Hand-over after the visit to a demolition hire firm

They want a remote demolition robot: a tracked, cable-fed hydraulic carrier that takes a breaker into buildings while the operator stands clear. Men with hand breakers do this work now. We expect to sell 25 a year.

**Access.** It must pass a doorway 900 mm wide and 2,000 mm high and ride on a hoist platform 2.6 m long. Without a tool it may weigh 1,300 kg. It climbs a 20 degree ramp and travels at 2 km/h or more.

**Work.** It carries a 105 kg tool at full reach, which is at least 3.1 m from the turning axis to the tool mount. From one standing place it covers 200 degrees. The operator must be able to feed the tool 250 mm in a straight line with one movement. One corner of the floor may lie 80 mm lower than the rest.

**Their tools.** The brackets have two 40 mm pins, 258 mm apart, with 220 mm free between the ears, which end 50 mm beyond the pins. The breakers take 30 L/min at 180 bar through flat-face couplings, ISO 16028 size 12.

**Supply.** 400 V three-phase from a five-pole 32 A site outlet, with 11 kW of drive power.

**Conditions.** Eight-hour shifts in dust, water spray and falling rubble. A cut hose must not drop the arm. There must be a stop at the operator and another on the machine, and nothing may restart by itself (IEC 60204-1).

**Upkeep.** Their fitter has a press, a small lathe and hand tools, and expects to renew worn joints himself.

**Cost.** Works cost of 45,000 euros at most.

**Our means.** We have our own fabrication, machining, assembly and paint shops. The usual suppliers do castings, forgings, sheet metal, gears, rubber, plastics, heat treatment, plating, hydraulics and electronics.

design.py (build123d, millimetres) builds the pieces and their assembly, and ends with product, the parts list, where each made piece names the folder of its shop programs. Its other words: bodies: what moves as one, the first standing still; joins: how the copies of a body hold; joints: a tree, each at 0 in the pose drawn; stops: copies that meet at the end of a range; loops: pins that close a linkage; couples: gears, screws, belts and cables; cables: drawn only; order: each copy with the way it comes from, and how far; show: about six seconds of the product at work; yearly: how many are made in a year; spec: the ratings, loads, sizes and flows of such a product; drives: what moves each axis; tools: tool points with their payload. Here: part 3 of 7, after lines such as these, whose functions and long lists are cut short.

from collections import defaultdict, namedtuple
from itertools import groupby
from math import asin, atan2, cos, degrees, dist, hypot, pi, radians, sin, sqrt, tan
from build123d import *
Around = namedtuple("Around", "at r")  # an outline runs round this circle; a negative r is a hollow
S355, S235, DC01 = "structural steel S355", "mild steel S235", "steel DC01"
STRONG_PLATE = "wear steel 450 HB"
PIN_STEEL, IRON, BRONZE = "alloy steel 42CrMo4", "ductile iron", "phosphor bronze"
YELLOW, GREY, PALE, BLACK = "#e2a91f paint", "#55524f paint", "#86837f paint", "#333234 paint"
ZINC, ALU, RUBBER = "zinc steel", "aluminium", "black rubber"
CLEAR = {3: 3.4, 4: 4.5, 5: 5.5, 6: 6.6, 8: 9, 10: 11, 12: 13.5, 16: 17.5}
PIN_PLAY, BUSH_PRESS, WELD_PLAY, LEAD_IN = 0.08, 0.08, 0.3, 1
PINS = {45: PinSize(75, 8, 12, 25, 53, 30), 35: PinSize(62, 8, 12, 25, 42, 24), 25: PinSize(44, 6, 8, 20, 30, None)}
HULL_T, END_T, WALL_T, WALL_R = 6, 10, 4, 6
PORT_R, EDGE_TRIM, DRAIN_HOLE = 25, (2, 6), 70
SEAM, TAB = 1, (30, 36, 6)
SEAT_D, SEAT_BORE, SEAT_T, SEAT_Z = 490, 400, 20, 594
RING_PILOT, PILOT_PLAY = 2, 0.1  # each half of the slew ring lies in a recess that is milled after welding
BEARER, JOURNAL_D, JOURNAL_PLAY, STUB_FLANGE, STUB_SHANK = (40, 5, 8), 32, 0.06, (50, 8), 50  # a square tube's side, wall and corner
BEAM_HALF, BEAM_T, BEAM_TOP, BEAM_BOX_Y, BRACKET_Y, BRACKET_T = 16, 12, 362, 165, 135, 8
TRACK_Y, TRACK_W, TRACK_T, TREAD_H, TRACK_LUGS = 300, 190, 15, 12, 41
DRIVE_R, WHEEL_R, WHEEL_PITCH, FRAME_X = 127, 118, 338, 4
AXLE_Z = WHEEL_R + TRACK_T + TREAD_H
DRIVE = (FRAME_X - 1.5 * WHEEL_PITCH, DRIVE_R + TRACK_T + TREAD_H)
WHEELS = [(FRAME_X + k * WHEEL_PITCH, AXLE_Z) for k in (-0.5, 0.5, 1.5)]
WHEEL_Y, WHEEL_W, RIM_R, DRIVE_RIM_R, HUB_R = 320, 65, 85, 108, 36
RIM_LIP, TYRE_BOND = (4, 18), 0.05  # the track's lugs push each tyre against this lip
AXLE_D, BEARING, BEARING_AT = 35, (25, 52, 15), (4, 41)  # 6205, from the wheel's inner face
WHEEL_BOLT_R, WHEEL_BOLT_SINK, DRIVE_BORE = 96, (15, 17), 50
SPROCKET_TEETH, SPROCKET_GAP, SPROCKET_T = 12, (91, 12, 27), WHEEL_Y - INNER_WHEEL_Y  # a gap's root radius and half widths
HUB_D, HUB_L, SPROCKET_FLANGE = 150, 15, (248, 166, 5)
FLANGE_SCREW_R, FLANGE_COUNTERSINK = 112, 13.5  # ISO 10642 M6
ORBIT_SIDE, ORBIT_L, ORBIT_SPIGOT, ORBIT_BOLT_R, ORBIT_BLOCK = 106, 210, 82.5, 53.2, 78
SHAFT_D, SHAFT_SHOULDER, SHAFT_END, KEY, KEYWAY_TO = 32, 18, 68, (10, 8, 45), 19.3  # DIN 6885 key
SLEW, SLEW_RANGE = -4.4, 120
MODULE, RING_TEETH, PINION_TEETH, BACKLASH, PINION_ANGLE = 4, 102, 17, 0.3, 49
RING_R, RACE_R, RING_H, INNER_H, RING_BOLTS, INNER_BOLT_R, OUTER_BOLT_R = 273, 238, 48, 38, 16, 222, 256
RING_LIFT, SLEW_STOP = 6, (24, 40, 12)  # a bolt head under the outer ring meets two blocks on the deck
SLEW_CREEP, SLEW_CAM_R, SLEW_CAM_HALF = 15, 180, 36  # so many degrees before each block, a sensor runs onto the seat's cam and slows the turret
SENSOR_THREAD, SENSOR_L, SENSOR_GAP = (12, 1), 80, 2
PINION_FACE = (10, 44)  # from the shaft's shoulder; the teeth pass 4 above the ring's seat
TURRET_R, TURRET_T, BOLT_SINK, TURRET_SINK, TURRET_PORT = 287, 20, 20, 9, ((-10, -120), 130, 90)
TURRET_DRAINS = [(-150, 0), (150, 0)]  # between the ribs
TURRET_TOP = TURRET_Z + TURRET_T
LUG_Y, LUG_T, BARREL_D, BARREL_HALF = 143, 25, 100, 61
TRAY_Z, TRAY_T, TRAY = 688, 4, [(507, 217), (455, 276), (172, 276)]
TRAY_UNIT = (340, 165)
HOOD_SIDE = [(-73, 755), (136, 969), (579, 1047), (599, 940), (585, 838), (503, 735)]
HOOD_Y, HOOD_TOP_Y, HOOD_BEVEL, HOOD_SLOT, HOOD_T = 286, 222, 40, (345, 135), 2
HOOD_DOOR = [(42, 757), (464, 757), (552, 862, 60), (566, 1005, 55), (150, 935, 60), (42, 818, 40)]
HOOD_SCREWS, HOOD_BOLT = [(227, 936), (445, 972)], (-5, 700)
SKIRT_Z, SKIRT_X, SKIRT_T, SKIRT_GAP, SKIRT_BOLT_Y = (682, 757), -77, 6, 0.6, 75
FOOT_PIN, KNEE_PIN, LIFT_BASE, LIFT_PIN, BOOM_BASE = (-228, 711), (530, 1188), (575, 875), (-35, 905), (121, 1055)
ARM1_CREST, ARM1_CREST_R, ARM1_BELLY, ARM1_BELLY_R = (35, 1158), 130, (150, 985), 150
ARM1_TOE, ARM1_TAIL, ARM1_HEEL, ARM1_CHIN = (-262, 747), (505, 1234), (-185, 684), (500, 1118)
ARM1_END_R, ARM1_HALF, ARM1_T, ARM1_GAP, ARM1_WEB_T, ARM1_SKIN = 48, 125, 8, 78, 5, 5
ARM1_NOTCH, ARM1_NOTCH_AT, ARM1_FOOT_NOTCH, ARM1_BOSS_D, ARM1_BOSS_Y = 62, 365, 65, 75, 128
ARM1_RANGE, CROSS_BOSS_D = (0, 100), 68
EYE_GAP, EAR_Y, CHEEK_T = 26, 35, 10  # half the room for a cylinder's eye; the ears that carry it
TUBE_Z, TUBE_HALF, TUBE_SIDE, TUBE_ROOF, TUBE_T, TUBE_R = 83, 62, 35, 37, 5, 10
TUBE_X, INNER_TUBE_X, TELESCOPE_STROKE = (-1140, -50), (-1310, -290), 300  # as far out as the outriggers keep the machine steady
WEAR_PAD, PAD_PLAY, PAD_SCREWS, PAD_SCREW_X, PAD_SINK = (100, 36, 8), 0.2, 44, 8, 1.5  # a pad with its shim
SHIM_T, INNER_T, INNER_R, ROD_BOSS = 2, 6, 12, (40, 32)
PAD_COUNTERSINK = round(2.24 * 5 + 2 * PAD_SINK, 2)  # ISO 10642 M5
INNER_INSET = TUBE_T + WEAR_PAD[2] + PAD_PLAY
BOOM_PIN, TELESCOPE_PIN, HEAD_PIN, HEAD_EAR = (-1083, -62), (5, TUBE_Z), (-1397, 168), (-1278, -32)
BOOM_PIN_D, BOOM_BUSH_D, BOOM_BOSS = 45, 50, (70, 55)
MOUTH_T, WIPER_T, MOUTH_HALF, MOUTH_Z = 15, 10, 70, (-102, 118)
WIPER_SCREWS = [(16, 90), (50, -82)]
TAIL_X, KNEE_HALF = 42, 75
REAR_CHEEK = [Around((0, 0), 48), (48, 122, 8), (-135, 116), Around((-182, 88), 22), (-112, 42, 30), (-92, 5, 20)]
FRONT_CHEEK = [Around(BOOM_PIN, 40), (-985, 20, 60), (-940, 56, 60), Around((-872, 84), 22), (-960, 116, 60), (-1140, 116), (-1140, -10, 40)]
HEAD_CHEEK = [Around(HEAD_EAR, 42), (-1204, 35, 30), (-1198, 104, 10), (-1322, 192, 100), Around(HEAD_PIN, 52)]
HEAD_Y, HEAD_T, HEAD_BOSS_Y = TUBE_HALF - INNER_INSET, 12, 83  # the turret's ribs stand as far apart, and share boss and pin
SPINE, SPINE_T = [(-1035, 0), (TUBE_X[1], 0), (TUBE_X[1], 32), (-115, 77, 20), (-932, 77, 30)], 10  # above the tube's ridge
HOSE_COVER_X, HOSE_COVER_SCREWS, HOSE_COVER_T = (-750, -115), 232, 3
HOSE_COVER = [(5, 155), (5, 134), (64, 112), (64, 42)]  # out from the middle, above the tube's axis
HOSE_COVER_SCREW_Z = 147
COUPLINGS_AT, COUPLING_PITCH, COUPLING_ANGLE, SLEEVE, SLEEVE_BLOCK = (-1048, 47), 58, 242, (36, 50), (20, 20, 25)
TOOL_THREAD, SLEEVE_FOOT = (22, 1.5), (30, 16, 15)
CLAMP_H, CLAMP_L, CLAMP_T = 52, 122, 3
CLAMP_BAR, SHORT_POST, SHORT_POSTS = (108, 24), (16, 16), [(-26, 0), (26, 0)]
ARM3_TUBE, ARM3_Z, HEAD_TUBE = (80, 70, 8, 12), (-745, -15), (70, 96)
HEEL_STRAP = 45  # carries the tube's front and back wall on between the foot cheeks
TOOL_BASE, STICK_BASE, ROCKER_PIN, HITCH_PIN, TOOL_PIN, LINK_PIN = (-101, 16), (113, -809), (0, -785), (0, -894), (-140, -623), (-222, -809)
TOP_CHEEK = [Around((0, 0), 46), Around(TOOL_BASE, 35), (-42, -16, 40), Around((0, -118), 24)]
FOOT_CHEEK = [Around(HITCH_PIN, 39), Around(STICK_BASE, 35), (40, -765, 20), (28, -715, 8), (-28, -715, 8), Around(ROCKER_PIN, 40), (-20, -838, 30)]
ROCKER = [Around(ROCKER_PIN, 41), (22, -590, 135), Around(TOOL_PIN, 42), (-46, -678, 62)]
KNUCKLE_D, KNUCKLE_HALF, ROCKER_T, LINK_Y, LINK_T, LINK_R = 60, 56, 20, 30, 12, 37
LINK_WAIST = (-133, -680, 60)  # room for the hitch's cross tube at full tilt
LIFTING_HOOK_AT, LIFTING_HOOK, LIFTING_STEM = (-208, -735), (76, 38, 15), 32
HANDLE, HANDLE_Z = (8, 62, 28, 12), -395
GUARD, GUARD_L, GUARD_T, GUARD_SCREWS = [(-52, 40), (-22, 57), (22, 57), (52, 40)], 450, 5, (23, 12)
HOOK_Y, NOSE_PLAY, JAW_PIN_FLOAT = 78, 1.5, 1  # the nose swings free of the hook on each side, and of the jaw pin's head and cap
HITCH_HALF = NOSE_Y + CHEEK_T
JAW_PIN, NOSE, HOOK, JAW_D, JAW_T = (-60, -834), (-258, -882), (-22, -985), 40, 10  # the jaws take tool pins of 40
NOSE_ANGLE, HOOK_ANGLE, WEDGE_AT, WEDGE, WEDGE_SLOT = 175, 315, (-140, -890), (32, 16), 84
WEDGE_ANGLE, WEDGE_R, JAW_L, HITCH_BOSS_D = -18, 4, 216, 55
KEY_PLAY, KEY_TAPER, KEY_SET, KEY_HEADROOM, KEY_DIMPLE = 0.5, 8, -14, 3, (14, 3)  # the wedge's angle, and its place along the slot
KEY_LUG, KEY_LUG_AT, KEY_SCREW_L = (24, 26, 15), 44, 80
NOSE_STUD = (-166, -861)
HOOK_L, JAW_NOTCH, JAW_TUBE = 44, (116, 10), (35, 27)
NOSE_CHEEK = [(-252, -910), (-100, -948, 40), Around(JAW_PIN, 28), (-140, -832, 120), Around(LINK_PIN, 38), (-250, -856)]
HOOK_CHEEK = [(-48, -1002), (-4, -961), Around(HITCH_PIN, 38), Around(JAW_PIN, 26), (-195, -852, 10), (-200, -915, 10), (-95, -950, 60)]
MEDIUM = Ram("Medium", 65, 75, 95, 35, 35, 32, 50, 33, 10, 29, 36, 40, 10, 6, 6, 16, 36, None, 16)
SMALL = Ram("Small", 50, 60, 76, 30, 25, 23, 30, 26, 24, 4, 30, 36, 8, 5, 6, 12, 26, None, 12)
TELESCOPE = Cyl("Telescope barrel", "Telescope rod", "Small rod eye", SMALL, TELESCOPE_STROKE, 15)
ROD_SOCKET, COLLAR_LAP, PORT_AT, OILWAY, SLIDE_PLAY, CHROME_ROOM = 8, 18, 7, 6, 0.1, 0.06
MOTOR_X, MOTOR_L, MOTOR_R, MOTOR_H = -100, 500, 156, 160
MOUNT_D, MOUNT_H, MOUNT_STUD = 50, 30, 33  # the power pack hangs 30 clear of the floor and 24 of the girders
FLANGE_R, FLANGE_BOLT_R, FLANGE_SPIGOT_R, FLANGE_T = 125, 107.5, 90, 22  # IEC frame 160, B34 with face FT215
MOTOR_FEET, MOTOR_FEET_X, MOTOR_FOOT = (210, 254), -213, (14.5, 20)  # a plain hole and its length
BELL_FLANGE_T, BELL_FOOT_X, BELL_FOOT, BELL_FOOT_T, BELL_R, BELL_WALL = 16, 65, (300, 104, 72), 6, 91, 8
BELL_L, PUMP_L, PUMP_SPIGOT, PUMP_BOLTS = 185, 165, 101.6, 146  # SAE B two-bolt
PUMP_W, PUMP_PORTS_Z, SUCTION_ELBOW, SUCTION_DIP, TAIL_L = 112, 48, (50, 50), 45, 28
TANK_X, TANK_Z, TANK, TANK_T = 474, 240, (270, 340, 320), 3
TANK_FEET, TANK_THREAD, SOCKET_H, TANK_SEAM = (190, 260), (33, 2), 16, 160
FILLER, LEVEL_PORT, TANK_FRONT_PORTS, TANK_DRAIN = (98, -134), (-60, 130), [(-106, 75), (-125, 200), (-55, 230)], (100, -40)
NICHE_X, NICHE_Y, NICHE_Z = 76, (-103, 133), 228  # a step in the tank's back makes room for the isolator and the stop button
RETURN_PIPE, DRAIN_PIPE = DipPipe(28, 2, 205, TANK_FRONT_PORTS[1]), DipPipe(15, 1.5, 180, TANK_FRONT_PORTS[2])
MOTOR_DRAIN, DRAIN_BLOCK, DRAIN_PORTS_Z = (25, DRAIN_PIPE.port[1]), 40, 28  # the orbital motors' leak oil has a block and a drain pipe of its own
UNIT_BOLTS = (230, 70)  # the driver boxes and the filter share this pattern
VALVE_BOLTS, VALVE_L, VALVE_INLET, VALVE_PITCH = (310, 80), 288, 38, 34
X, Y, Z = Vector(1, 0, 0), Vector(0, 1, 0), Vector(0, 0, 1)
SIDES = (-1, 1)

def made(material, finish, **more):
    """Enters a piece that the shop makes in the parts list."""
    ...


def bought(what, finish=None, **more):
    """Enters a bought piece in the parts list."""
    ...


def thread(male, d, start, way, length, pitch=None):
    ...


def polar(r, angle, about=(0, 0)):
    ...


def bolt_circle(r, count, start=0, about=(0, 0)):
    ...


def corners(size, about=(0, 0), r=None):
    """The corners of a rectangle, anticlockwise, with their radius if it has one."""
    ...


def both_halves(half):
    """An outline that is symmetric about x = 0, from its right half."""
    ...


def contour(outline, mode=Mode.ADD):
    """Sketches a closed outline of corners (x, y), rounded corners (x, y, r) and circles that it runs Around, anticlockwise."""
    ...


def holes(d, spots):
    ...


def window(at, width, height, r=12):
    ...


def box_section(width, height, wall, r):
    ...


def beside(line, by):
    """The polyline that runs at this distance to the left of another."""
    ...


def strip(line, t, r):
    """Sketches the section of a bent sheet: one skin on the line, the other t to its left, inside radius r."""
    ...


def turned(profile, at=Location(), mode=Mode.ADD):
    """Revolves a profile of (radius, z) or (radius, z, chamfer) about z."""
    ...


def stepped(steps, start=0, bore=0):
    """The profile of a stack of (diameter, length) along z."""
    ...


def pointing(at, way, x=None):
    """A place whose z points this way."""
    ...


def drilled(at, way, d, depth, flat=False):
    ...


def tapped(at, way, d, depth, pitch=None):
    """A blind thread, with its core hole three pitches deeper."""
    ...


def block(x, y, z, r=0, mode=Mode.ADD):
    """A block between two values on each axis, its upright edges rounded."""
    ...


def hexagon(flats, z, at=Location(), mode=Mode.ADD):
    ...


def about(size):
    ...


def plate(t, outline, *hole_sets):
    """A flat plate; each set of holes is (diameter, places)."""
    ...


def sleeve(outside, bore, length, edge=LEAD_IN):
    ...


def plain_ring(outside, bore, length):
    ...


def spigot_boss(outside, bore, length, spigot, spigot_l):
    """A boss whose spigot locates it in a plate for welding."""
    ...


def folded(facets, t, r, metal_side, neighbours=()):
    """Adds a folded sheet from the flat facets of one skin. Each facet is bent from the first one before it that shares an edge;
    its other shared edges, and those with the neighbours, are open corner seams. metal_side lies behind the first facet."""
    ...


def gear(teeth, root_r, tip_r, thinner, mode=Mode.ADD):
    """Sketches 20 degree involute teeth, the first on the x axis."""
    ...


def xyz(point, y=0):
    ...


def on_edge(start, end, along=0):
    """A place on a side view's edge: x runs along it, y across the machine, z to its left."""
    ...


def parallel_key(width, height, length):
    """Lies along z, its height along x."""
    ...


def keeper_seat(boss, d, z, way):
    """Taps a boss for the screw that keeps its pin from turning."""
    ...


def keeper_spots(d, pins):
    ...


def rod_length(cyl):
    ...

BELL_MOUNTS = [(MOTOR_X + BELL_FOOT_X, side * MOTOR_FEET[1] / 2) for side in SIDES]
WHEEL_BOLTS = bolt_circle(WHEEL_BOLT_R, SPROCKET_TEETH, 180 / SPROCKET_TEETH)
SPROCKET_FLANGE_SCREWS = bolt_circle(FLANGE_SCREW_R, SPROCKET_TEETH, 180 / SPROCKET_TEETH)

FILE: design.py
def tyre(outside_r, rim_r):
    lip, seat, step = rim_r + TYRE_BOND, rim_r - RIM_LIP[0] + TYRE_BOND, WHEEL_W - RIM_LIP[1]
    with BuildPart() as piece:
        with BuildSketch(Plane.XZ):
            contour([(seat, 0), (outside_r, 0, 8), (outside_r, WHEEL_W, 8), (lip, WHEEL_W), (lip, step), (seat, step)])
        revolve(axis=Axis.Z)
    return piece.part


@bought("solid rubber tyre 236 x 65, hot-bonded to its wheel", "#3d3b38 rubber", material="rubber", grams=1720)
def make_road_tyre():
    return tyre(WHEEL_R, RIM_R)


@bought("solid rubber tyre 254 x 65, hot-bonded to its wheel", "#3d3b38 rubber", material="rubber", grams=1200)
def make_drive_tyre():
    return tyre(DRIVE_R, DRIVE_RIM_R)


@bought("BEARING 6205")
def make_bearing_inner_ring():
    return plain_ring(33.6, BEARING[0], BEARING[2])


@bought("BEARING 6205")
def make_bearing_outer_ring():
    return plain_ring(BEARING[1], 33.7, BEARING[2])


@made(S355, ZINC)
def make_bearing_spacer():
    return sleeve(31, BEARING[0] + 0.5, BEARING_AT[1] - BEARING_AT[0] - BEARING[2], 0.4)


@made(S355, ZINC)
def make_axle_washer():
    return plain_ring(31, CLEAR[10], 4)


@made(PIN_STEEL, GREY)
def make_sprocket_hub():
    bore_l, pilot = SHAFT_END - SHAFT_SHOULDER, (DRIVE_BORE - JOURNAL_PLAY) / 2
    with BuildPart() as piece:
        turned([(SHAFT_D / 2, 0, 1), (HUB_D / 2, 0, 1), (HUB_D / 2, HUB_L, 3), (pilot, HUB_L), (pilot, bore_l, 1), (SHAFT_D / 2, bore_l)])
        block((0, KEYWAY_TO), about(KEY[0]), (0, bore_l), mode=Mode.SUBTRACT)
    return piece.part


def sprocket_blank():
    root, root_half, tip_half = SPROCKET_GAP
    with BuildPart() as piece:
        with BuildSketch():
            Circle(DRIVE_R)
            with PolarLocations(0, SPROCKET_TEETH):
                contour([(root, -root_half, 5), (DRIVE_R, -tip_half), (DRIVE_R + 5, 0), (DRIVE_R, tip_half), (root, root_half, 5)], Mode.SUBTRACT)
            holes(HUB_D + WELD_PLAY, [(0, 0)])
        extrude(amount=SPROCKET_T)
    return piece.part


@made(S355, GREY)
def make_sprocket():
    """Its teeth push on the track's guide lugs"""
    with BuildPart() as piece:
        add(sprocket_blank())
        for spot in WHEEL_BOLTS:
            tapped((*spot, SPROCKET_T), -Z, 8, 24)
        for spot in SPROCKET_FLANGE_SCREWS:
            tapped((*spot, 0), Z, 6, 13)
    return piece.part


@made(S355, GREY)
def make_sprocket_flange():
    """Shuts the sprocket's gaps on the inner side, as the drive wheel does on the outer"""
    outside, bore, t = SPROCKET_FLANGE
    with BuildPart() as piece:
        turned(stepped([(outside, t)], bore=bore))
        with Locations(*[(*spot, t) for spot in SPROCKET_FLANGE_SCREWS]):
            CounterSinkHole(CLEAR[6] / 2, FLANGE_COUNTERSINK / 2, counter_sink_angle=90)
    return piece.part


def track_stations(count, phase=0):
    """Even places round the inside of the track, from the front of the drive wheel: x along it, y outward."""
    idler, cord = WHEELS[2], 6
    span = dist(DRIVE, idler)
    slope, spread = degrees(atan2(idler[1] - DRIVE[1], idler[0] - DRIVE[0])), degrees(asin((DRIVE_R - WHEEL_R) / span))
    low, high, run = 270 + slope + spread, 450 + slope - spread, span * cos(radians(spread))
    parts = [(DRIVE, DRIVE_R, 180, low), (DRIVE, DRIVE_R, low, low), (idler, WHEEL_R, low, high), (idler, WHEEL_R, high, high), (DRIVE, DRIVE_R, high, 540)]
    lengths = [radians(b - a) * (r + cord) or run for _, r, a, b in parts]
    for k in range(count):
        s, i = (k + phase) * sum(lengths) / count, 0
        while s > lengths[i]:
            s, i = s - lengths[i], i + 1
        centre, r, a, b = parts[i]
        angle = a + (b - a) * s / lengths[i]
        yield Pos(*polar(s if a == b else 0, angle + 90, polar(r, angle, centre))) * Rot(0, 0, angle - 90)


@bought("rubber track belt 190 x 69 x 41, steel corded", "#4d4a42 rubber", material="rubber", grams=22000)
def make_track():
    half = TRACK_W / 2
    with BuildPart() as tooth:
        for height, length, width in ((2, 40, 32), (-33, 18, 20)):
            with BuildSketch(Plane.XZ.offset(-height)):
                Rectangle(length, width)
        loft(ruled=True)
    with BuildPart() as tread:
        with BuildSketch(Plane.XZ.offset(-TRACK_T + 5)):
            contour([(-32, -4), (0, -4), (28, half - 40), (28, half), (-6, half), (-6, half - 35)])
        extrude(amount=-TREAD_H - 6)
    other_tread = tread.part.mirror(Plane.XY)
    with BuildPart() as piece:
        with BuildSketch():
            contour([Around(DRIVE, DRIVE_R + TRACK_T), Around(WHEELS[2], WHEEL_R + TRACK_T)])
            contour([Around(DRIVE, DRIVE_R), Around(WHEELS[2], WHEEL_R)], Mode.SUBTRACT)
        extrude(amount=half, both=True)
        for lug, phase in ((tooth.part, 0), (tread.part, 0), (other_tread, 0.5)):
            with Locations(*track_stations(TRACK_LUGS, phase)):
                add(lug)
        with BuildSketch():
            contour([Around(DRIVE, DRIVE[1]), Around(WHEELS[2], AXLE_Z)])
        extrude(amount=TRACK_W, both=True, mode=Mode.INTERSECT)
    return piece.part


# ================================================================ slew ring and turret
SLEW_RING = "four-point ball slewing ring 546 x 48, inner teeth module 4 x 102"
PINION_AT = polar(MODULE * (RING_TEETH - PINION_TEETH) / 2, PINION_ANGLE)
TURRET_BOLTS = [spot for spot in bolt_circle(OUTER_BOLT_R, RING_BOLTS) if spot[0] > 1 - OUTER_BOLT_R]  # none under the foot barrel
SLEW_DOG = (-OUTER_BOLT_R, 0, RING_LIFT)
SLEW_MOTOR_BOLTS = bolt_circle(ORBIT_BOLT_R, 4, 45, PINION_AT)
SLEW_SENSORS = [polar((SLEW_CAM_R + SEAT_BORE / 2) / 2, PINION_ANGLE + side * (180 - SLEW_CAM_HALF - SLEW_RANGE + SLEW_CREEP)) for side in SIDES]
TURRET_RECESS = (RACE_R - 2, RING_R + PILOT_PLAY / 2)

HOOD_TOP = beside(HOOD_SIDE, HOOD_BEVEL)


def tail_x(line, z):
    """Where the hood's lowest rear facet passes this height."""
    (x0, z0), (x1, z1) = line[-2:]
    return x0 + (x1 - x0) * (z - z0) / (z1 - z0)


SKIRT_TAIL = [(tail_x(HOOD_TOP, z) + SKIRT_GAP / 2, z) for z in SKIRT_Z]
SKIRT_BOLTS = on_edge(*SKIRT_TAIL, 32)


@bought(SLEW_RING, "steel", material="steel", grams=13000)
def make_slew_inner_ring():
    with BuildPart() as piece:
        turned([(0, 0), (RACE_R, 0), (RACE_R, 16), (RACE_R + 6, 22), (RACE_R, 28), (RACE_R, INNER_H), (0, INNER_H)])
        with BuildSketch(Plane.XY.rotated((0, 0, PINION_ANGLE))):
            gear(RING_TEETH, MODULE * (RING_TEETH / 2 - 0.8), MODULE * (RING_TEETH / 2 + 1.25), -BACKLASH)
        extrude(amount=INNER_H, mode=Mode.SUBTRACT)
        with Locations((0, 0, INNER_H)), PolarLocations(INNER_BOLT_R, RING_BOLTS):
            CounterBoreHole(CLEAR[12] / 2, BOLT_SINK / 2, 13)
    return piece.part


@bought(SLEW_RING, "#6b6a68 paint", material="steel", grams=18000,
        threads=[thread(False, 12, (*spot, RING_H), -Z, 26) for spot in TURRET_BOLTS] + [thread(False, 12, SLEW_DOG, Z, 30)])
def make_slew_outer_ring():
    race = RACE_R + 0.05
    with BuildPart() as piece:
        turned([(race, RING_LIFT), (RING_R, RING_LIFT, 1), (RING_R, RING_H, 0.5), (race, RING_H), (race, 28), (race + 6, 22), (race, 16)])
        with Locations(*[(*spot, RING_H) for spot in TURRET_BOLTS]):
            Hole(6, 26)
        drilled(SLEW_DOG, Z, 12, 30, flat=True)
        for spot in bolt_circle(RING_R, 2, 83):
            turned(stepped([(18, 7)], bore=7), pointing((*spot, 22), -Vector(spot)), Mode.SUBTRACT)
    return piece.part


@made(S355, GREY)
def make_slew_stop():
    return plate(SLEW_STOP[2], corners(SLEW_STOP[:2], r=2))


@bought("inductive proximity sensor M12x1 x 80, 5 V, range 4 mm, NPN, normally closed, with lock nut", "steel", material="brass", grams=45,
        threads=[thread(True, SENSOR_THREAD[0], (0, 0, 0), -Z, TURRET_TOP - SEAT_Z - SENSOR_GAP, SENSOR_THREAD[1])])
def make_slew_sensor():
    with BuildPart() as piece:
        turned(stepped([(SENSOR_THREAD[0], SENSOR_L)], SEAT_Z + SENSOR_GAP - TURRET_TOP))
        hexagon(17, (0, 4))
    return piece.part


@made(PIN_STEEL, "blackened steel")
def make_slew_pinion():
    length = SHAFT_END - SHAFT_SHOULDER
    with BuildPart() as piece:
        with BuildSketch(Plane.XY.offset(PINION_FACE[0])):
            gear(PINION_TEETH, MODULE * (PINION_TEETH / 2 - 1.25), MODULE * (PINION_TEETH / 2 + 1), BACKLASH)
        extrude(amount=PINION_FACE[1] - PINION_FACE[0])
        turned(stepped([(50, length)]))
        turned([(0, 0), (SHAFT_D / 2 + 1, 0), (SHAFT_D / 2, 1), (SHAFT_D / 2, length), (0, length)], mode=Mode.SUBTRACT)
        block((0, KEYWAY_TO), about(KEY[0]), (0, length), mode=Mode.SUBTRACT)
    return piece.part


def turret_plate_blank():
    with BuildPart() as piece:
        with BuildSketch():
            Circle(TURRET_R)
            window(*TURRET_PORT, PORT_R)
            holes(ORBIT_SPIGOT, [PINION_AT])
        extrude(amount=TURRET_T)
    return piece.part


@made(S355, YELLOW)
def make_turret_plate():
    """The ring's recess and the motor's bore set the pinion's centre distance. The motor's screws are sunk from below, and pass 5 above the fixed ring."""
    inner, outer = TURRET_RECESS
    with BuildPart() as piece:
        add(turret_plate_blank())
        turned(stepped([(2 * outer, RING_PILOT)], bore=2 * inner), mode=Mode.SUBTRACT)
        for d, spots in ((CLEAR[12], SLEW_MOTOR_BOLTS), (CLEAR[6], TURRET_DRAINS), (SENSOR_THREAD[0], SLEW_SENSORS)):
            with Locations(*spots):
                Hole(d / 2)
        with Locations(*[(*spot, TURRET_T) for spot in TURRET_BOLTS]):
            CounterBoreHole(CLEAR[12] / 2, BOLT_SINK / 2, TURRET_SINK)
        for spot in SLEW_MOTOR_BOLTS:
            drilled((*spot, 0), Z, BOLT_SINK, TURRET_SINK, flat=True)
    return piece.part


@made(S355, YELLOW)
def make_turret_rib():
    """Runs from the foot barrel to the lift cylinder's base"""
    heel, knee = beside(SKIRT_TAIL, CHEEK_T)
    outline = [(FOOT_PIN[0] + 15, TURRET_TOP), (TURRET_R - 5, TURRET_TOP), (heel[0] - 10, TRAY_Z - 10), heel, knee, Around(LIFT_BASE, 38), (470, 825, 60), (40, 815, 100),
               (FOOT_PIN[0] + 15, FOOT_PIN[1] + 30)]
    with BuildPart() as piece:
        with BuildSketch():
            contour(outline)
            holes(BARREL_D, [FOOT_PIN])
            holes(45 + WELD_PLAY, [LIFT_BASE])
            holes(70, [(20, 730), (140, 740), (260, 742), (380, 748)])
        extrude(amount=HEAD_T)
    return piece.part


@made(S355, YELLOW)
def make_foot_barrel():
    return sleeve(BARREL_D, 45, 2 * BARREL_HALF)


@made(S355, YELLOW)
def make_foot_lug():
    return plate(LUG_T, [(FOOT_PIN[0] - 5, TURRET_TOP), (FOOT_PIN[0] + 115, TURRET_TOP), (FOOT_PIN[0] + 115, TURRET_TOP + 15), Around(FOOT_PIN, 50)],
                 (45, [FOOT_PIN]), keeper_spots(45, [FOOT_PIN]))


@made(S355, YELLOW)
def make_ear_boss():
    return spigot_boss(55, 35, EAR_Y - EYE_GAP, 45, CHEEK_T)


@made(S235, YELLOW)
def make_turret_tray():
    """Takes a valve bank or a driver box; two of the slew ring's screws are reached through it."""
    with BuildPart() as piece:
        with BuildSketch():
            contour([(TRAY[-1][0], HEAD_Y + HEAD_T), (TRAY[0][0], HEAD_Y + HEAD_T), *TRAY])
            holes(CLEAR[8], corners(UNIT_BOLTS, TRAY_UNIT) + corners(VALVE_BOLTS, TRAY_UNIT))
            holes(26, [TURRET_BOLTS[1]])
            window(TURRET_BOLTS[2], 36, 22, 6)
        extrude(amount=TRAY_T)
    return piece.part


@made(S235, YELLOW)
def make_hood_post():
    return plate(CHEEK_T, [(HOOD_BOLT[0] - 20, TURRET_TOP), (HOOD_BOLT[0] + 20, TURRET_TOP), Around(HOOD_BOLT, 20)], (10, [HOOD_BOLT]))


@made(S235, YELLOW)
def make_hood_rest():
    return plate(CHEEK_T, corners((36, 2 * SKIRT_BOLT_Y + 36), r=5), (10, [(0, side * SKIRT_BOLT_Y) for side in SIDES]))


def hood_side_facet(side):
    return [xyz(p, side * HOOD_Y) for p in (*HOOD_SIDE, (HOOD_SIDE[0][0], HOOD_SIDE[-1][1]))]


def hood_edge():
    """The edge of the hood's top and back; it ends level with the side."""
    low = HOOD_SIDE[-1][1]
    return [*HOOD_TOP[:-1], (tail_x(HOOD_TOP, low), low)]


def hood_bevel_facets(side):
    outer, inner = [xyz(p, side * HOOD_Y) for p in HOOD_SIDE], [xyz(p, side * HOOD_TOP_Y) for p in hood_edge()]
    return [[outer[k], outer[k + 1], inner[k + 1], inner[k]] for k in range(len(outer) - 1)]


def hood_top_facets():
    (nose, knee, *back), (slot_x, slot_y) = hood_edge(), HOOD_SLOT
    slot = (slot_x, knee[1] + (back[0][1] - knee[1]) * (slot_x - knee[0]) / (back[0][0] - knee[0]))
    half = [(slot, slot_y), (knee, slot_y), (knee, HOOD_TOP_Y), (back[0], HOOD_TOP_Y)]
    roof = [xyz(p, y) for p, y in half] + [xyz(p, -y) for p, y in half[::-1]]
    shoulders = [[xyz(nose, s * slot_y), xyz(knee, s * slot_y), xyz(knee, s * HOOD_TOP_Y), xyz(nose, s * HOOD_TOP_Y)] for s in SIDES]
    return [roof, *shoulders, *[[xyz(a, -HOOD_TOP_Y), xyz(a, HOOD_TOP_Y), xyz(b, HOOD_TOP_Y), xyz(b, -HOOD_TOP_Y)] for a, b in zip(back, back[1:])]]


def hood_bevel(side):
    with BuildPart() as piece:
        folded(hood_bevel_facets(side), HOOD_T, HOOD_T, xyz(LIFT_BASE), [hood_side_facet(side), *hood_top_facets()])
    return piece.part


@made(DC01, YELLOW)
def make_hood_top():
    with BuildPart() as piece:
        folded(hood_top_facets(), HOOD_T, HOOD_T, xyz(LIFT_BASE), [*hood_bevel_facets(-1), *hood_bevel_facets(1)])
    return piece.part


@made(DC01, PALE)
def make_left_hood_bevel():
    return hood_bevel(-1)


@made(DC01, PALE)
def make_right_hood_bevel():
    return hood_bevel(1)


@made(DC01, YELLOW)
def make_hood_side():
    with BuildPart() as piece:
        folded([hood_side_facet(1)], HOOD_T, HOOD_T, xyz(LIFT_BASE), hood_bevel_facets(1))
        fillet(piece.edges().filter_by(Axis.Y), 8)
        with BuildSketch(Plane.XZ.offset(-HOOD_Y)):
            contour(HOOD_DOOR)
        extrude(amount=HOOD_T, mode=Mode.SUBTRACT)
    return piece.part


@made(DC01, YELLOW)
def make_hood_door():
    with BuildPart() as piece:
        with BuildSketch():
            contour(HOOD_DOOR)
            offset(amount=-SEAM, kind=Kind.INTERSECTION)
            holes(CLEAR[6], HOOD_SCREWS)
        extrude(amount=HOOD_T)
    return piece.part


@made(S235, YELLOW)
def make_hood_skirt():
    y = HOOD_Y + SKIRT_GAP
    rims = []
    for tail, z in SKIRT_TAIL:
        half = [(SKIRT_X, y), (tail_x(HOOD_SIDE, z) + SKIRT_GAP, y), (tail, HOOD_TOP_Y)]
        rims.append([(x, v, z) for x, v in half] + [(x, -v, z) for x, v in half[::-1]])
    low, high = rims
    with BuildPart() as piece:
        folded([[low[k], low[k + 1], high[k + 1], high[k]] for k in range(len(low) - 1)], SKIRT_T, 8, (0, 2 * y, 0))
        for side in SIDES:
            drilled(xyz(HOOD_BOLT, side * y), Y * side, CLEAR[10], SKIRT_T)
            turned(stepped([(CLEAR[10], SKIRT_T + 2)], -SKIRT_T - 1), SKIRT_BOLTS * Pos(0, side * SKIRT_BOLT_Y), Mode.SUBTRACT)
    return piece.part


# ================================================================ arm 1
ARM1_BACK, ARM1_UNDER = [ARM1_TOE, ARM1_CREST, ARM1_TAIL], [ARM1_HEEL, ARM1_BELLY, ARM1_CHIN]


def arm1_plate(t, inset):
    (toe, crest, tail), (heel, belly, chin) = beside(ARM1_BACK, -inset), beside(ARM1_UNDER, inset)
    end_r = ARM1_END_R - inset
    outline = [Around(FOOT_PIN, end_r), heel, (*belly, ARM1_BELLY_R + inset), chin, Around(KNEE_PIN, end_r), tail, (*crest, ARM1_CREST_R - inset), toe]
    return plate(t, outline, (ARM1_BOSS_D + WELD_PLAY, [FOOT_PIN, KNEE_PIN]), (CROSS_BOSS_D + WELD_PLAY, [LIFT_PIN, BOOM_BASE]))


@made(S355, YELLOW)
def make_arm_1_side():
    return arm1_plate(ARM1_T, 0)


@made(S355, YELLOW)
def make_arm_1_web():
    return arm1_plate(ARM1_WEB_T, ARM1_SKIN)


@made(S355, YELLOW)
def make_arm_1_back():
    """One rolled plate over both prongs, notched for the foot barrel and for the second cylinder."""
    front, top = Plane(on_edge(ARM1_TOE, ARM1_CREST)), Plane(on_edge(ARM1_CREST, ARM1_TAIL))
    reach = dist(FOOT_PIN, KNEE_PIN)
    with BuildPart() as piece:
        with BuildSketch(Plane.XZ):
            strip(ARM1_BACK, -ARM1_SKIN, ARM1_CREST_R - ARM1_SKIN)
        extrude(amount=ARM1_HALF - ARM1_T, both=True)
        with BuildSketch(front):
            contour([Around((ARM1_NOTCH_AT, 0), ARM1_NOTCH), (reach, -ARM1_NOTCH), (reach, ARM1_NOTCH)])
            RectangleRounded(2 * ARM1_FOOT_NOTCH, 2 * ARM1_NOTCH + 2, 5)
        extrude(amount=reach, both=True, mode=Mode.SUBTRACT)
        with BuildSketch(top):
            contour([(90, -ARM1_NOTCH), (220, -ARM1_GAP), (reach, -ARM1_GAP), (reach, ARM1_GAP), (220, ARM1_GAP), (90, ARM1_NOTCH)])
        extrude(amount=2 * ARM1_SKIN, both=True, mode=Mode.SUBTRACT)
    return piece.part


@made(S355, YELLOW)
def make_arm_1_belly():
    with BuildPart() as piece:
        with BuildSketch():
            strip(ARM1_UNDER, ARM1_SKIN, ARM1_BELLY_R)
        extrude(amount=ARM1_HALF - ARM1_T - ARM1_GAP)
    return piece.part


@made(S355, YELLOW)
def make_foot_boss():
    return sleeve(ARM1_BOSS_D, PINS[45].seat, LUG_Y - BARREL_HALF - 2)


@made(S355, YELLOW)
def make_knee_boss():
    length = ARM1_BOSS_Y - KNEE_HALF - 1
    return keeper_seat(sleeve(ARM1_BOSS_D, 45, length), 45, length, -Z)


@made(S355, YELLOW)
def make_cross_boss():
    length = ARM1_BOSS_Y - EYE_GAP
    return keeper_seat(sleeve(CROSS_BOSS_D, 35, length), 35, length, -Z)


@made(S235, YELLOW)
def make_clamp_post():
    with BuildPart() as piece:
        turned(stepped([(16, CLAMP_H)]))
        tapped((0, 0, CLAMP_H), -Z, 8, 15)
    return piece.part


@made(S235, ZINC)
def make_hose_clamp():
    half = CLAMP_L / 2
    with BuildPart() as piece:
        with BuildSketch(Plane.XZ):
            strip([(-half, -20), (-half, 0), (half, 0), (half, -20)], CLAMP_T, 4)
        extrude(amount=15, both=True)
        drilled((0, 0, 0), Z, CLEAR[8], CLAMP_T)
    return piece.part


# ================================================================ arm 2 and its telescope
def tube_half(inset):
    """The upper half of the hexagonal section, this far inside the outer tube's skin."""
    ridge = TUBE_SIDE + TUBE_HALF * tan(radians(TUBE_ROOF))
    return beside([(TUBE_HALF, 0), (TUBE_HALF, TUBE_SIDE), (0, ridge), (-TUBE_HALF, TUBE_SIDE), (-TUBE_HALF, 0)], inset)


def tube_outline(inset, r):
    upper = [(*p, r) for p in tube_half(inset)[1:-1]]
    return upper + [(-y, -z, r) for y, z, r in upper]


def pad_places(x, inset):
    """On the two slopes of a tube's half, z outward; the pads of both tubes lie on the middle of the inner tube's slopes."""
    eave, ridge = (Vector(x, *p) for p in tube_half(INNER_INSET)[1:3])
    out = Vector(0, *polar(1, 90 - TUBE_ROOF))
    middle = (eave + ridge) / 2 + out * (INNER_INSET - inset)
    return [pointing((x, side * middle.Y, middle.Z), (0, side * out.Y, out.Z), X) for side in SIDES]


MOUTH_PAD_X, TAIL_PAD_X = TUBE_X[0] + WEAR_PAD[0] / 2 - MOUTH_T, INNER_TUBE_X[1] - WEAR_PAD[0] / 2 - 5
RIDGE_Z = TUBE_Z + tube_half(0)[2][1] - (TUBE_R + TUBE_T) * (1 / cos(radians(TUBE_ROOF)) - 1)
ROD_PIN = (TELESCOPE_PIN[0] - (SMALL.heel + SMALL.cap + SMALL.nose + SMALL.piston - ROD_SOCKET + rod_length(TELESCOPE) + SMALL.foot), TUBE_Z)


def tube_shell(inset, t, r, span, pad_x, hole):
    with BuildPart() as piece:
        with BuildSketch(Plane.YZ.offset(span[0])):
            strip(tube_half(inset), t, r)
        extrude(amount=span[1] - span[0])
        for place in pad_places(pad_x, inset):
            for side in SIDES:
                turned(stepped([(hole, t + 2)], -t - 1), place * Pos(PAD_SCREW_X + side * PAD_SCREWS / 2, 0), Mode.SUBTRACT)
    return piece.part


@made(S355, YELLOW)
def make_outer_tube_half():
    return tube_shell(0, TUBE_T, TUBE_R, TUBE_X, MOUTH_PAD_X, CLEAR[5])


@made(STRONG_PLATE, YELLOW)
def make_inner_tube_half():
    with BuildPart() as piece:
        add(tube_shell(INNER_INSET, INNER_T, INNER_R, INNER_TUBE_X, TAIL_PAD_X, 5))
        drilled((ROD_PIN[0], -TUBE_HALF, 0), Y, ROD_BOSS[1] + WELD_PLAY, 2 * TUBE_HALF)
    return piece.part


PAD_HOLES = [(PAD_SCREW_X + side * PAD_SCREWS / 2, 0) for side in SIDES]


@made(BRONZE, "bronze")
def make_mouth_pad():
    return plate(WEAR_PAD[2] - SHIM_T, corners(WEAR_PAD[:2], r=4), (5, PAD_HOLES))


@made("stainless steel 304", "steel")
def make_pad_shim():
    """Changed for a thinner or thicker one, it sets the telescope's play"""
    return plate(SHIM_T, corners(WEAR_PAD[:2], r=4), (CLEAR[5], PAD_HOLES))


@made(BRONZE, "bronze")
def make_tail_pad():
    with BuildPart() as piece:
        block(about(WEAR_PAD[0]), about(WEAR_PAD[1]), (SHIM_T, WEAR_PAD[2]), 4)
        with Locations(*[(*spot, WEAR_PAD[2]) for spot in PAD_HOLES]):
            CounterSinkHole(CLEAR[5] / 2, PAD_COUNTERSINK / 2, counter_sink_angle=90)
    return piece.part


def mouth_outline():
    low, high = MOUTH_Z
    return [(MOUTH_HALF, low, 12), (MOUTH_HALF, 52, 30), (0, high + 10, 35)]


@made(S355, YELLOW)
def make_mouth_flange():
    with BuildPart() as piece:
        with BuildSketch():
            contour(both_halves(mouth_outline()))
            contour(tube_outline(TUBE_T, TUBE_R), Mode.SUBTRACT)
            holes(8, both_halves(WIPER_SCREWS))
        extrude(amount=MOUTH_T)
    return piece.part


@made(S355, YELLOW)
def make_wiper_plate():
    """Two halves close round the inner tube and keep the wear pads in."""
    with BuildPart() as piece:
        with BuildSketch():
            contour(both_halves(mouth_outline()))
            contour(tube_outline(INNER_INSET - 1, TUBE_R + TUBE_T + 1), Mode.SUBTRACT)
            window((0.5 - MOUTH_HALF, 0), 2 * MOUTH_HALF, 4 * MOUTH_Z[1], None)
            holes(CLEAR[8], WIPER_SCREWS)
        extrude(amount=WIPER_T)
    return piece.part


@made(S355, YELLOW)
def make_rear_cheek():
    return plate(CHEEK_T, REAR_CHEEK, (ARM1_BOSS_D + WELD_PLAY, [(0, 0)]), (35 + WELD_PLAY, [TELESCOPE_PIN]))


@made(S355, YELLOW)
def make_front_cheek():
    return plate(CHEEK_T, FRONT_CHEEK, (BOOM_BOSS[1] + WELD_PLAY, [BOOM_PIN]))


@made(S355, YELLOW)
def make_knee_tube():
    return sleeve(ARM1_BOSS_D, PINS[45].seat, 2 * KNEE_HALF)


@made(S355, YELLOW)
def make_boom_boss():
    return spigot_boss(BOOM_BOSS[0], BOOM_PIN_D, TUBE_HALF - EYE_GAP, BOOM_BOSS[1], CHEEK_T)


@made(S355, YELLOW)
def make_telescope_boss():
    return spigot_boss(44, 25, TUBE_HALF - BEAM_HALF, 35, CHEEK_T)


@made(S355, YELLOW)
def make_tail_roof():
    with BuildPart() as piece:
        with BuildSketch(Plane.YZ.offset(TUBE_X[1])):
            strip(tube_half(0)[1:-1], TUBE_T, TUBE_R)
        extrude(amount=TAIL_X - TUBE_X[1])
    return piece.part


@made(S355, YELLOW)
def make_tail_plate():
    _, eave, ridge, *_ = tube_half(0)
    return plate(HULL_T, both_halves([(TUBE_HALF, -TUBE_Z + 12), eave, (0, ridge[1], TUBE_R + TUBE_T)]), (40, [(0, 44)]))


@made(S355, YELLOW)
def make_spine():
    z = TUBE_Z + HOSE_COVER_SCREW_Z - RIDGE_Z
    return plate(SPINE_T, SPINE, (CLEAR[6], [(sum(HOSE_COVER_X) / 2 + side * HOSE_COVER_SCREWS, z) for side in SIDES]))


@made(DC01, YELLOW)
def make_hose_cover():
    with BuildPart() as piece:
        with BuildSketch(Plane.YZ):
            strip(HOSE_COVER, HOSE_COVER_T, HOSE_COVER_T)
        extrude(amount=(HOSE_COVER_X[1] - HOSE_COVER_X[0]) / 2, both=True)
        for side in SIDES:
            drilled((side * HOSE_COVER_SCREWS, SPINE_T / 2, HOSE_COVER_SCREW_Z), Y, CLEAR[6], HOSE_COVER_T, flat=True)
    return piece.part


@bought("ISO7040 M6")
def make_cover_nut():
    with BuildPart() as piece:
        hexagon(10, (0, 5.2))
        turned([(0, 5.2), (4.7, 5.2), (4, 7), (0, 7)])
        Hole(3)
    return piece.part


@made(S355, YELLOW)
def make_rod_boss():
    """Two of them take the telescope's rod eye between them"""
    return spigot_boss(ROD_BOSS[0], SMALL.pin, HEAD_Y - INNER_T - BEAM_HALF, ROD_BOSS[1], INNER_T)


@made(S355, YELLOW)
def make_tube_nose():
    return plate(HULL_T, tube_outline(INNER_INSET + 1, TUBE_R + TUBE_T))


@made(S355, YELLOW)
def make_head_cheek():
    return plate(HEAD_T, HEAD_CHEEK, (65 + WELD_PLAY, [HEAD_PIN]), (45 + WELD_PLAY, [HEAD_EAR]))


@made(S355, YELLOW)
def make_head_boss():
    return keeper_seat(spigot_boss(80, 45, HEAD_BOSS_Y - HEAD_Y - HEAD_T, 65, HEAD_T), 45, 0, Z)


@made(S355, YELLOW)
def make_fork_boss():
    return spigot_boss(60, 35, HEAD_Y - EYE_GAP, 45, HEAD_T)


@made(S355, YELLOW)
def make_sleeve_foot():
    return plate(SLEEVE_FOOT[2], corners(SLEEVE_FOOT[:2]))


@made(S355, "#5a4a44 paint")
def make_sleeve_block():
    return plate(SLEEVE_BLOCK[2], corners(SLEEVE_BLOCK[:2]), (CLEAR[8], [(0, 0)]))


@made(S235, YELLOW)
def make_short_post():
    return plain_ring(SHORT_POST[0], 8, SHORT_POST[1])


@made(S235, ZINC)
def make_clamp_bar():
    return plate(CLAMP_T, corners(CLAMP_BAR, r=3), (CLEAR[8], SHORT_POSTS))


@made(S355, "#5a4a44 paint")
def make_coupling_sleeve():
    return sleeve(SLEEVE[0], TOOL_THREAD[0], SLEEVE[1], 0.5)


TOOL_STUD = [thread(True, TOOL_THREAD[0], (0, 0, 0), -Z, 14, TOOL_THREAD[1])]


@bought("flat-face quick coupling ISO 16028 size 12, M22x1.5", "steel", material="steel", grams=420, threads=TOOL_STUD)
def make_tool_coupling():
    with BuildPart() as piece:
        turned(stepped([(TOOL_THREAD[0], 14), (24, 14), (31, 38), (35, 8), (38, 20)], -14, 12))
        hexagon(27, (0, 9))
        drilled((0, 0, 80), -Z, 26, 5, flat=True)
    return piece.part


@bought("flat-face quick coupling nipple ISO 16028 size 12, M22x1.5", "steel", material="steel", grams=180, threads=TOOL_STUD)
def make_tool_nipple():
    with BuildPart() as piece:
        turned(stepped([(TOOL_THREAD[0], 14), (26, 30), (24.5, 8), (21, 5), (24.5, 12)], -14, 12))
        hexagon(27, (0, 16))
    return piece.part


@bought("hose end M22x1.5 with ferrule", ZINC, material="steel", grams=150, threads=TOOL_STUD)
def make_hose_end():
    with BuildPart() as piece:
        turned(stepped([(TOOL_THREAD[0], 14), (18, 18), (25, 32)], -14, 12))
        hexagon(27, (0, 12))
    return piece.part


# ================================================================ arm 3, linkage and hitch
@made(S355, YELLOW)
def make_arm_3_tube():
    """Coped round the head tube, so that all four walls carry the arm's moment into it"""
    with BuildPart() as piece:
        with BuildSketch(Plane.XY.offset(ARM3_Z[0])):
            box_section(*ARM3_TUBE)
        extrude(amount=ARM3_Z[1] - ARM3_Z[0])
        drilled((0, -ARM3_TUBE[1] / 2, 0), Y, HEAD_TUBE[0] + WELD_PLAY, ARM3_TUBE[1])
    return piece.part


@made(S355, YELLOW)
def make_top_cheek():
    return plate(CHEEK_T, TOP_CHEEK, (HEAD_TUBE[0] + WELD_PLAY, [(0, 0)]), (45 + WELD_PLAY, [TOOL_BASE]))


@made(S355, GREY)
def make_foot_cheek():
    return plate(CHEEK_T, FOOT_CHEEK, (KNUCKLE_D + WELD_PLAY, [ROCKER_PIN, HITCH_PIN]), (45 + WELD_PLAY, [STICK_BASE]))


@made(S355, YELLOW)
def make_heel_strap():
    return plate(ARM3_TUBE[2], corners((ARM3_TUBE[1], HEEL_STRAP), (0, ARM3_Z[0] - HEEL_STRAP / 2)))


@made(S355, YELLOW)
def make_head_tube():
    return sleeve(HEAD_TUBE[0], PINS[45].seat, HEAD_TUBE[1])


@made(S355, YELLOW)
def make_knuckle_tube():
    return sleeve(KNUCKLE_D, PINS[35].seat, 2 * KNUCKLE_HALF)


@made(S355, YELLOW)
def make_hose_loop():
    d, length, height, r = HANDLE
    with BuildPart() as piece:
        with BuildLine(Plane.XZ):
            FilletPolyline((0, 0), (0, height), (length, height), (length, 0), radius=r)
        with BuildSketch():
            Circle(d / 2)
        sweep()
    return piece.part


@made(S355, YELLOW)
def make_rocker():
    return plate(ROCKER_T, ROCKER, (35, [ROCKER_PIN, TOOL_PIN]), keeper_spots(35, [ROCKER_PIN, TOOL_PIN]))


@made(S355, YELLOW)
def make_link_plate():
    return plate(LINK_T, [Around(TOOL_PIN, LINK_R), Around(LINK_PIN, LINK_R), LINK_WAIST], (KNUCKLE_D + WELD_PLAY, [TOOL_PIN, LINK_PIN]))


@made(S355, GREY)
def make_lifting_hook():
    """Closed all round, so that a shackle stays in it however the link is turned."""
    outside, throat, t = LIFTING_HOOK
    stem = [LINK_PIN, LIFTING_HOOK_AT]
    with BuildPart() as piece:
        with BuildSketch():
            contour(beside(stem, -LIFTING_STEM / 2) + beside(stem, LIFTING_STEM / 2)[::-1])
            with Locations(LIFTING_HOOK_AT):
                Circle(outside / 2)
            holes(throat, [LIFTING_HOOK_AT])
            holes(KNUCKLE_D, [LINK_PIN])
        extrude(amount=t)
    return piece.part


@made(S355, YELLOW)
def make_link_ring():
    return sleeve(KNUCKLE_D, PINS[35].seat, KNUCKLE_HALF - EYE_GAP)


@made(S235, YELLOW)
def make_rod_guard():
    """Travels with the tool cylinder's rod; z = 0 is the line of its screws."""
    with BuildPart() as piece:
        with BuildSketch(Plane.XY.offset(-12)):
            strip(GUARD, GUARD_T, 8)
        extrude(amount=GUARD_L)
        for side in SIDES:
            drilled((side * GUARD_SCREWS[1], GUARD[1][1], 0), Y, CLEAR[8], GUARD_T, flat=True)
    return piece.part


@made(S235, BLACK)
def make_guard_spacer():
    return plate(GUARD[1][1] - MEDIUM.eye_r, corners((39, 20)), (CLEAR[8], [(side * GUARD_SCREWS[1], 0) for side in SIDES]))


KEY_SLOT = pointing(xyz(WEDGE_AT), -Y, xyz(polar(1, WEDGE_ANGLE)))
KEY_TOP, KEY_SCREW_Y = (WEDGE[1] + KEY_PLAY) / 2, HOOK_Y - KEY_LUG[1] / 2


def key_ramp(along):
    """A point of the slope on which the key rides, in the slot's frame."""
    return along, KEY_TOP - WEDGE[1] + (KEY_SET + WEDGE[0] / 2 - along) * tan(radians(KEY_TAPER))


def hitch_cheek(outline, boss, jaw, slot, studs=()):
    with BuildPart() as piece:
        with BuildSketch():
            contour(outline)
            holes(HITCH_BOSS_D + WELD_PLAY, [boss])
            holes(25, [JAW_PIN])
            holes(JAW_D + 2 * JAW_T, [jaw])
            for spot in studs:
                holes(8, [spot])
            with Locations(Pos(WEDGE_AT) * Rot(0, 0, WEDGE_ANGLE)):
                contour([(*corner, WEDGE_R) for corner in slot], Mode.SUBTRACT)
        extrude(amount=CHEEK_T)
    return piece.part


@made(S355, GREY)
def make_nose_cheek():
    return hitch_cheek(NOSE_CHEEK, LINK_PIN, NOSE, corners((WEDGE_SLOT, 2 * KEY_TOP)), [NOSE_STUD])


@made(S355, GREY)
def make_hook_cheek():
    """Its slot's floor is the key's ramp"""
    end, roof = WEDGE_SLOT / 2, KEY_TOP + KEY_HEADROOM
    return hitch_cheek(HOOK_CHEEK, HITCH_PIN, HOOK, [key_ramp(-end), key_ramp(end), (end, roof), (-end, roof)])


@made(S355, GREY)
def make_hitch_boss():
    return sleeve(HITCH_BOSS_D, 35, HITCH_HALF - KNUCKLE_HALF - 1)


def hitch_jaw(length):
    """Half a thick tube, open toward x; a tool's pin lies in it."""
    with BuildPart() as piece:
        turned(stepped([(JAW_D + 2 * JAW_T, length)], -length / 2, JAW_D))
        block((0, JAW_D), about(2 * JAW_D), about(length), mode=Mode.SUBTRACT)
    return piece.part

@made(S355, GREY)
def make_nose_jaw():
    """Its upper lip is notched for the link."""
    width, floor = JAW_NOTCH
    with BuildPart() as piece:
        add(hitch_jaw(JAW_L))
        block((-JAW_D, 0), (floor, JAW_D), about(width), mode=Mode.SUBTRACT)
    return piece.part


@made(S355, GREY)
def make_hook_jaw():
    """One on each side, so that the arm's heel passes between them"""
    return hitch_jaw(HOOK_L)


@made(S355, GREY)
def make_jaw_tube():
    return plain_ring(*JAW_TUBE, 2 * HOOK_Y)


@made(S355, "blackened steel")
def make_hitch_key():
    """Goes in loosely at the deep end of the slots. Two screws drive it up the hook's ramp and under the nose, which spreads the jaws tight between a tool's pins."""
    thin, thick = KEY_SET - WEDGE[0] / 2, KEY_SET + WEDGE[0] / 2
    with BuildPart() as piece:
        with BuildSketch():
            contour([key_ramp(thin), key_ramp(thick), (thick, KEY_TOP), (thin, KEY_TOP)])
        extrude(amount=HITCH_HALF, both=True)
        for side in SIDES:
            drilled((thick, 0, side * KEY_SCREW_Y), -X, *KEY_DIMPLE, flat=True)
    return piece.part


@made(S355, GREY, threads=[thread(False, 10, (0, 0, 0), Z, KEY_LUG[2])])
def make_key_lug():
    return plate(KEY_LUG[2], corners(KEY_LUG[:2]), (10, [(0, 0)]))


# ================================================================ power pack and oil circuit
MOTOR = "induction motor IEC 160M B34, 4 poles, 400 V 11 kW 21 A"
PUMP = "load-sensing axial piston pump 28 cm3, 25 MPa, set to 18 MPa, with its torque limiter set to 72 N m, SAE B"
COUPLING = "claw coupling size 42 with set screws"
FLANGE_BOLTS = bolt_circle(FLANGE_BOLT_R, 4, 45)
MOTOR_KEY, PUMP_KEY = (12, 8, 50), (6.35, 6.35, 30)
MOTOR_KEY_AT, PUMP_KEY_AT = Pos(16, 0, 82), Pos(7.5, 0, -33)
SUCTION_PORT = (-PUMP_W / 2, 0, PUMP_PORTS_Z)
FEET = [(y, -MOTOR_H, z) for z, y in corners(MOTOR_FEET, (MOTOR_FEET_X, 0))]


@bought(MOTOR, "#47617a paint", material="aluminium", grams=58000, threads=[thread(False, 12, (*spot, 0), -Z, FLANGE_T) for spot in FLANGE_BOLTS])
def make_motor_stator():
    """z runs along the shaft from the flange's face, y is up."""
    core, neck, flange = MOTOR_R - 22, MOTOR_R - 36, -FLANGE_T
    with BuildPart() as piece:
        turned([(0, -MOTOR_L), (MOTOR_R - 4, -MOTOR_L, 25), (MOTOR_R - 4, -390), (core, -390), (core, -65), (neck, -65), (neck, flange), (FLANGE_R, flange), (FLANGE_R, 0),
                (FLANGE_SPIGOT_R, 0), (FLANGE_SPIGOT_R, 5), (0, 5)])
        with BuildSketch(Plane.XY.offset(-380)), PolarLocations(core, 28):
            Rectangle(2 * (MOTOR_R - core), 4)
        extrude(amount=310)
        for side in SIDES:
            block((side * MOTOR_FEET[1] / 2 - 25, side * MOTOR_FEET[1] / 2 + 25), (-MOTOR_H, MOTOR_FOOT[1] - MOTOR_H), (-345, -80))
            block((side * 100 - 8, side * 100 + 8), (-MOTOR_H, -60), (-345, -80))
        block(about(150), (core - 25, 222), (-384, -262), 10)
        turned(stepped([(45.1, 60), (161, 290), (45.1, 65)], -410), mode=Mode.SUBTRACT)
        for spot in FLANGE_BOLTS:
            drilled((*spot, 0), -Z, 12, FLANGE_T, flat=True)
        for foot in FEET:
            drilled(foot, Y, *MOTOR_FOOT, flat=True)
    return piece.part


@bought(MOTOR, "steel", material="steel", grams=27000)
def make_motor_rotor():
    with BuildPart() as piece:
        turned(stepped([(45, 59.5), (60, 39.5), (160, 210), (60, 39.5), (45, 60.5), (42, 110)], -409))
        add(MOTOR_KEY_AT * parallel_key(*MOTOR_KEY), mode=Mode.SUBTRACT)
    return piece.part


@bought("parallel key DIN 6885 A 12x8x50", "steel", material="steel", grams=36)
def make_motor_key():
    return parallel_key(*MOTOR_KEY)


@bought("parallel key 1/4 inch x 30", "steel", material="steel", grams=9)
def make_pump_key():
    return parallel_key(*PUMP_KEY)


def claws(turn, z, mode=Mode.ADD):
    with BuildSketch(Plane.XY.offset(z[0])) as plan, PolarLocations(36, 4, turn):
        Trapezoid(22, 20, 70, rotation=90)
    extrude(plan.sketch, amount=z[1] - z[0], mode=mode)


def coupling_hub(bore, key, key_at):
    with BuildPart() as piece:
        turned(stepped([(80, 20), (95, 30)], -50, bore))
        claws(0, (0, 23))
        block((0, key_at.position.X + key[1] + 0.3), about(key[0]), (-50, 0), mode=Mode.SUBTRACT)
    return piece.part


@bought(COUPLING + ", hub bored 42", "blackened steel", material="steel", grams=1900)
def make_motor_hub():
    return coupling_hub(41.98, MOTOR_KEY, MOTOR_KEY_AT)


@bought(COUPLING + ", hub bored 7/8 inch", "blackened steel", material="steel", grams=2300)
def make_pump_hub():
    return coupling_hub(22.2, PUMP_KEY, PUMP_KEY_AT)


@bought(COUPLING + ", polyurethane spider", "#c0281e plastic", material="TPU", grams=70)
def make_coupling_spider():
    with BuildPart() as piece:
        turned(stepped([(96, 25)], bore=44))
        for turn in (0, 45):
            claws(turn, (0, 25), Mode.SUBTRACT)
    return piece.part


@bought("bell housing 250 x 185 for an SAE B pump", ALU, material="aluminium", grams=3800,
        threads=[thread(False, 12, (side * PUMP_BOLTS / 2, 0, BELL_L), -Z, 22) for side in SIDES])
def make_bell_housing():
    with BuildPart() as piece:
        turned([(FLANGE_SPIGOT_R + 0.03, 0), (FLANGE_R, 0), (FLANGE_R, BELL_FLANGE_T), (BELL_R, BELL_FLANGE_T), (BELL_R, BELL_L), (PUMP_SPIGOT / 2 + 0.03, BELL_L),
                (PUMP_SPIGOT / 2 + 0.03, BELL_L - 22), (BELL_R - BELL_WALL, BELL_L - 22), (BELL_R - BELL_WALL, 6), (FLANGE_SPIGOT_R + 0.03, 6)])
        for spot in FLANGE_BOLTS:
            drilled((*spot, 0), Z, CLEAR[12], BELL_FLANGE_T, flat=True)
        for side in SIDES:
            drilled((side * PUMP_BOLTS / 2, 0, BELL_L), -Z, 12, 22, flat=True)
    return piece.part


@made(S355, BLACK)
def make_bell_foot():
    """Carries the pump's end of the power pack on two more mounts, from the two lower flange bolts."""
    width, height, length = BELL_FOOT
    with BuildPart() as piece:
        with BuildSketch(Plane.YZ):
            strip([(-MOTOR_H, BELL_FLANGE_T + length), (-MOTOR_H, BELL_FLANGE_T), (height - MOTOR_H, BELL_FLANGE_T)], BELL_FOOT_T, 10)
        extrude(amount=width / 2, both=True)
        Hole(BELL_R + 2, BELL_L)
        for spot in FLANGE_BOLTS[2:]:
            drilled((*spot, BELL_FLANGE_T), Z, CLEAR[12], BELL_FOOT_T)
        for _, y in BELL_MOUNTS:
            drilled((y, -MOTOR_H, BELL_FOOT_X), Y, CLEAR[12], BELL_FOOT_T)
    return piece.part


@bought(PUMP, BLACK, material="cast iron", grams=13500, threads=[thread(False, TANK_THREAD[0], SUCTION_PORT, X, 14, TANK_THREAD[1])])
def make_pump():
    with BuildPart() as piece:
        with BuildSketch():
            contour([Around((PUMP_BOLTS / 2, 0), 16), Around((0, 1), 60), Around((-PUMP_BOLTS / 2, 0), 16), Around((0, -1), 60)])
            holes(CLEAR[12], [(side * PUMP_BOLTS / 2, 0) for side in SIDES])
        extrude(amount=14)
        turned(stepped([(PUMP_SPIGOT, 9)], -9, 84))
        block(about(PUMP_W), about(140), (14, PUMP_L - 45), 36)
        drilled(SUCTION_PORT, X, TANK_THREAD[0], 14, flat=True)
        block(about(140), about(130), (PUMP_L - 45, PUMP_L), 16)
        block(about(64), (60, 112), (55, PUMP_L - 5), 5)
        turned(stepped([(25.1, 40), (81, 70), (25.1, 20)]), mode=Mode.SUBTRACT)
    return piece.part


@bought(PUMP, "steel", material="steel", grams=3000)
def make_pump_shaft():
    with BuildPart() as piece:
        turned(stepped([(22.22, 49.5), (25, 41), (80, 69), (25, 20)], -50))
        add(PUMP_KEY_AT * parallel_key(*PUMP_KEY), mode=Mode.SUBTRACT)
    return piece.part


@bought(f"rubber mount {MOUNT_D} x {MOUNT_H}, 55 Shore A, M12 stud and M12 thread", RUBBER, material="rubber", grams=160,
        threads=[thread(True, 12, (0, 0, MOUNT_H), Z, MOUNT_STUD), thread(False, 12, (0, 0, 0), Z, 12)])
def make_motor_mount():
    with BuildPart() as piece:
        turned(stepped([(MOUNT_D, MOUNT_H), (12, MOUNT_STUD)]))
        drilled((0, 0, 0), Z, 12, 12, flat=True)
    return piece.part


@made(DC01, BLACK)
def make_tank_shell():
    length, width, height = TANK
    with BuildPart() as piece:
        with BuildSketch(Plane.XZ):
            strip([(-length / 2, height), (-length / 2, 0), (length / 2, 0), (length / 2, TANK_SEAM)], TANK_T, 4)
        extrude(amount=width / 2 - TANK_T, both=True)
        for (y, z), d in zip([*TANK_FRONT_PORTS, MOTOR_DRAIN], (TANK_THREAD[0] + 1, RETURN_PIPE.d + WELD_PLAY, *[DRAIN_PIPE.d + WELD_PLAY] * 2)):
            drilled((-length / 2, y, z), X, d, TANK_T, flat=True)
        drilled((*TANK_DRAIN, 0), Z, TANK_THREAD[0] + 1, TANK_T, flat=True)
    return piece.part


@made(DC01, BLACK)
def make_tank_back():
    half, top, (left, right) = TANK[1] / 2 - TANK_T, TANK[2], NICHE_Y
    return plate(TANK_T, [(-half, TANK_SEAM), (half, TANK_SEAM), (half, top), (right, top), (right, NICHE_Z), (left, NICHE_Z), (left, top), (-half, top)])


NICHE = [(TANK[0] / 2, NICHE_Y[1]), (NICHE_X, NICHE_Y[1]), (NICHE_X, NICHE_Y[0]), (TANK[0] / 2, NICHE_Y[0])]
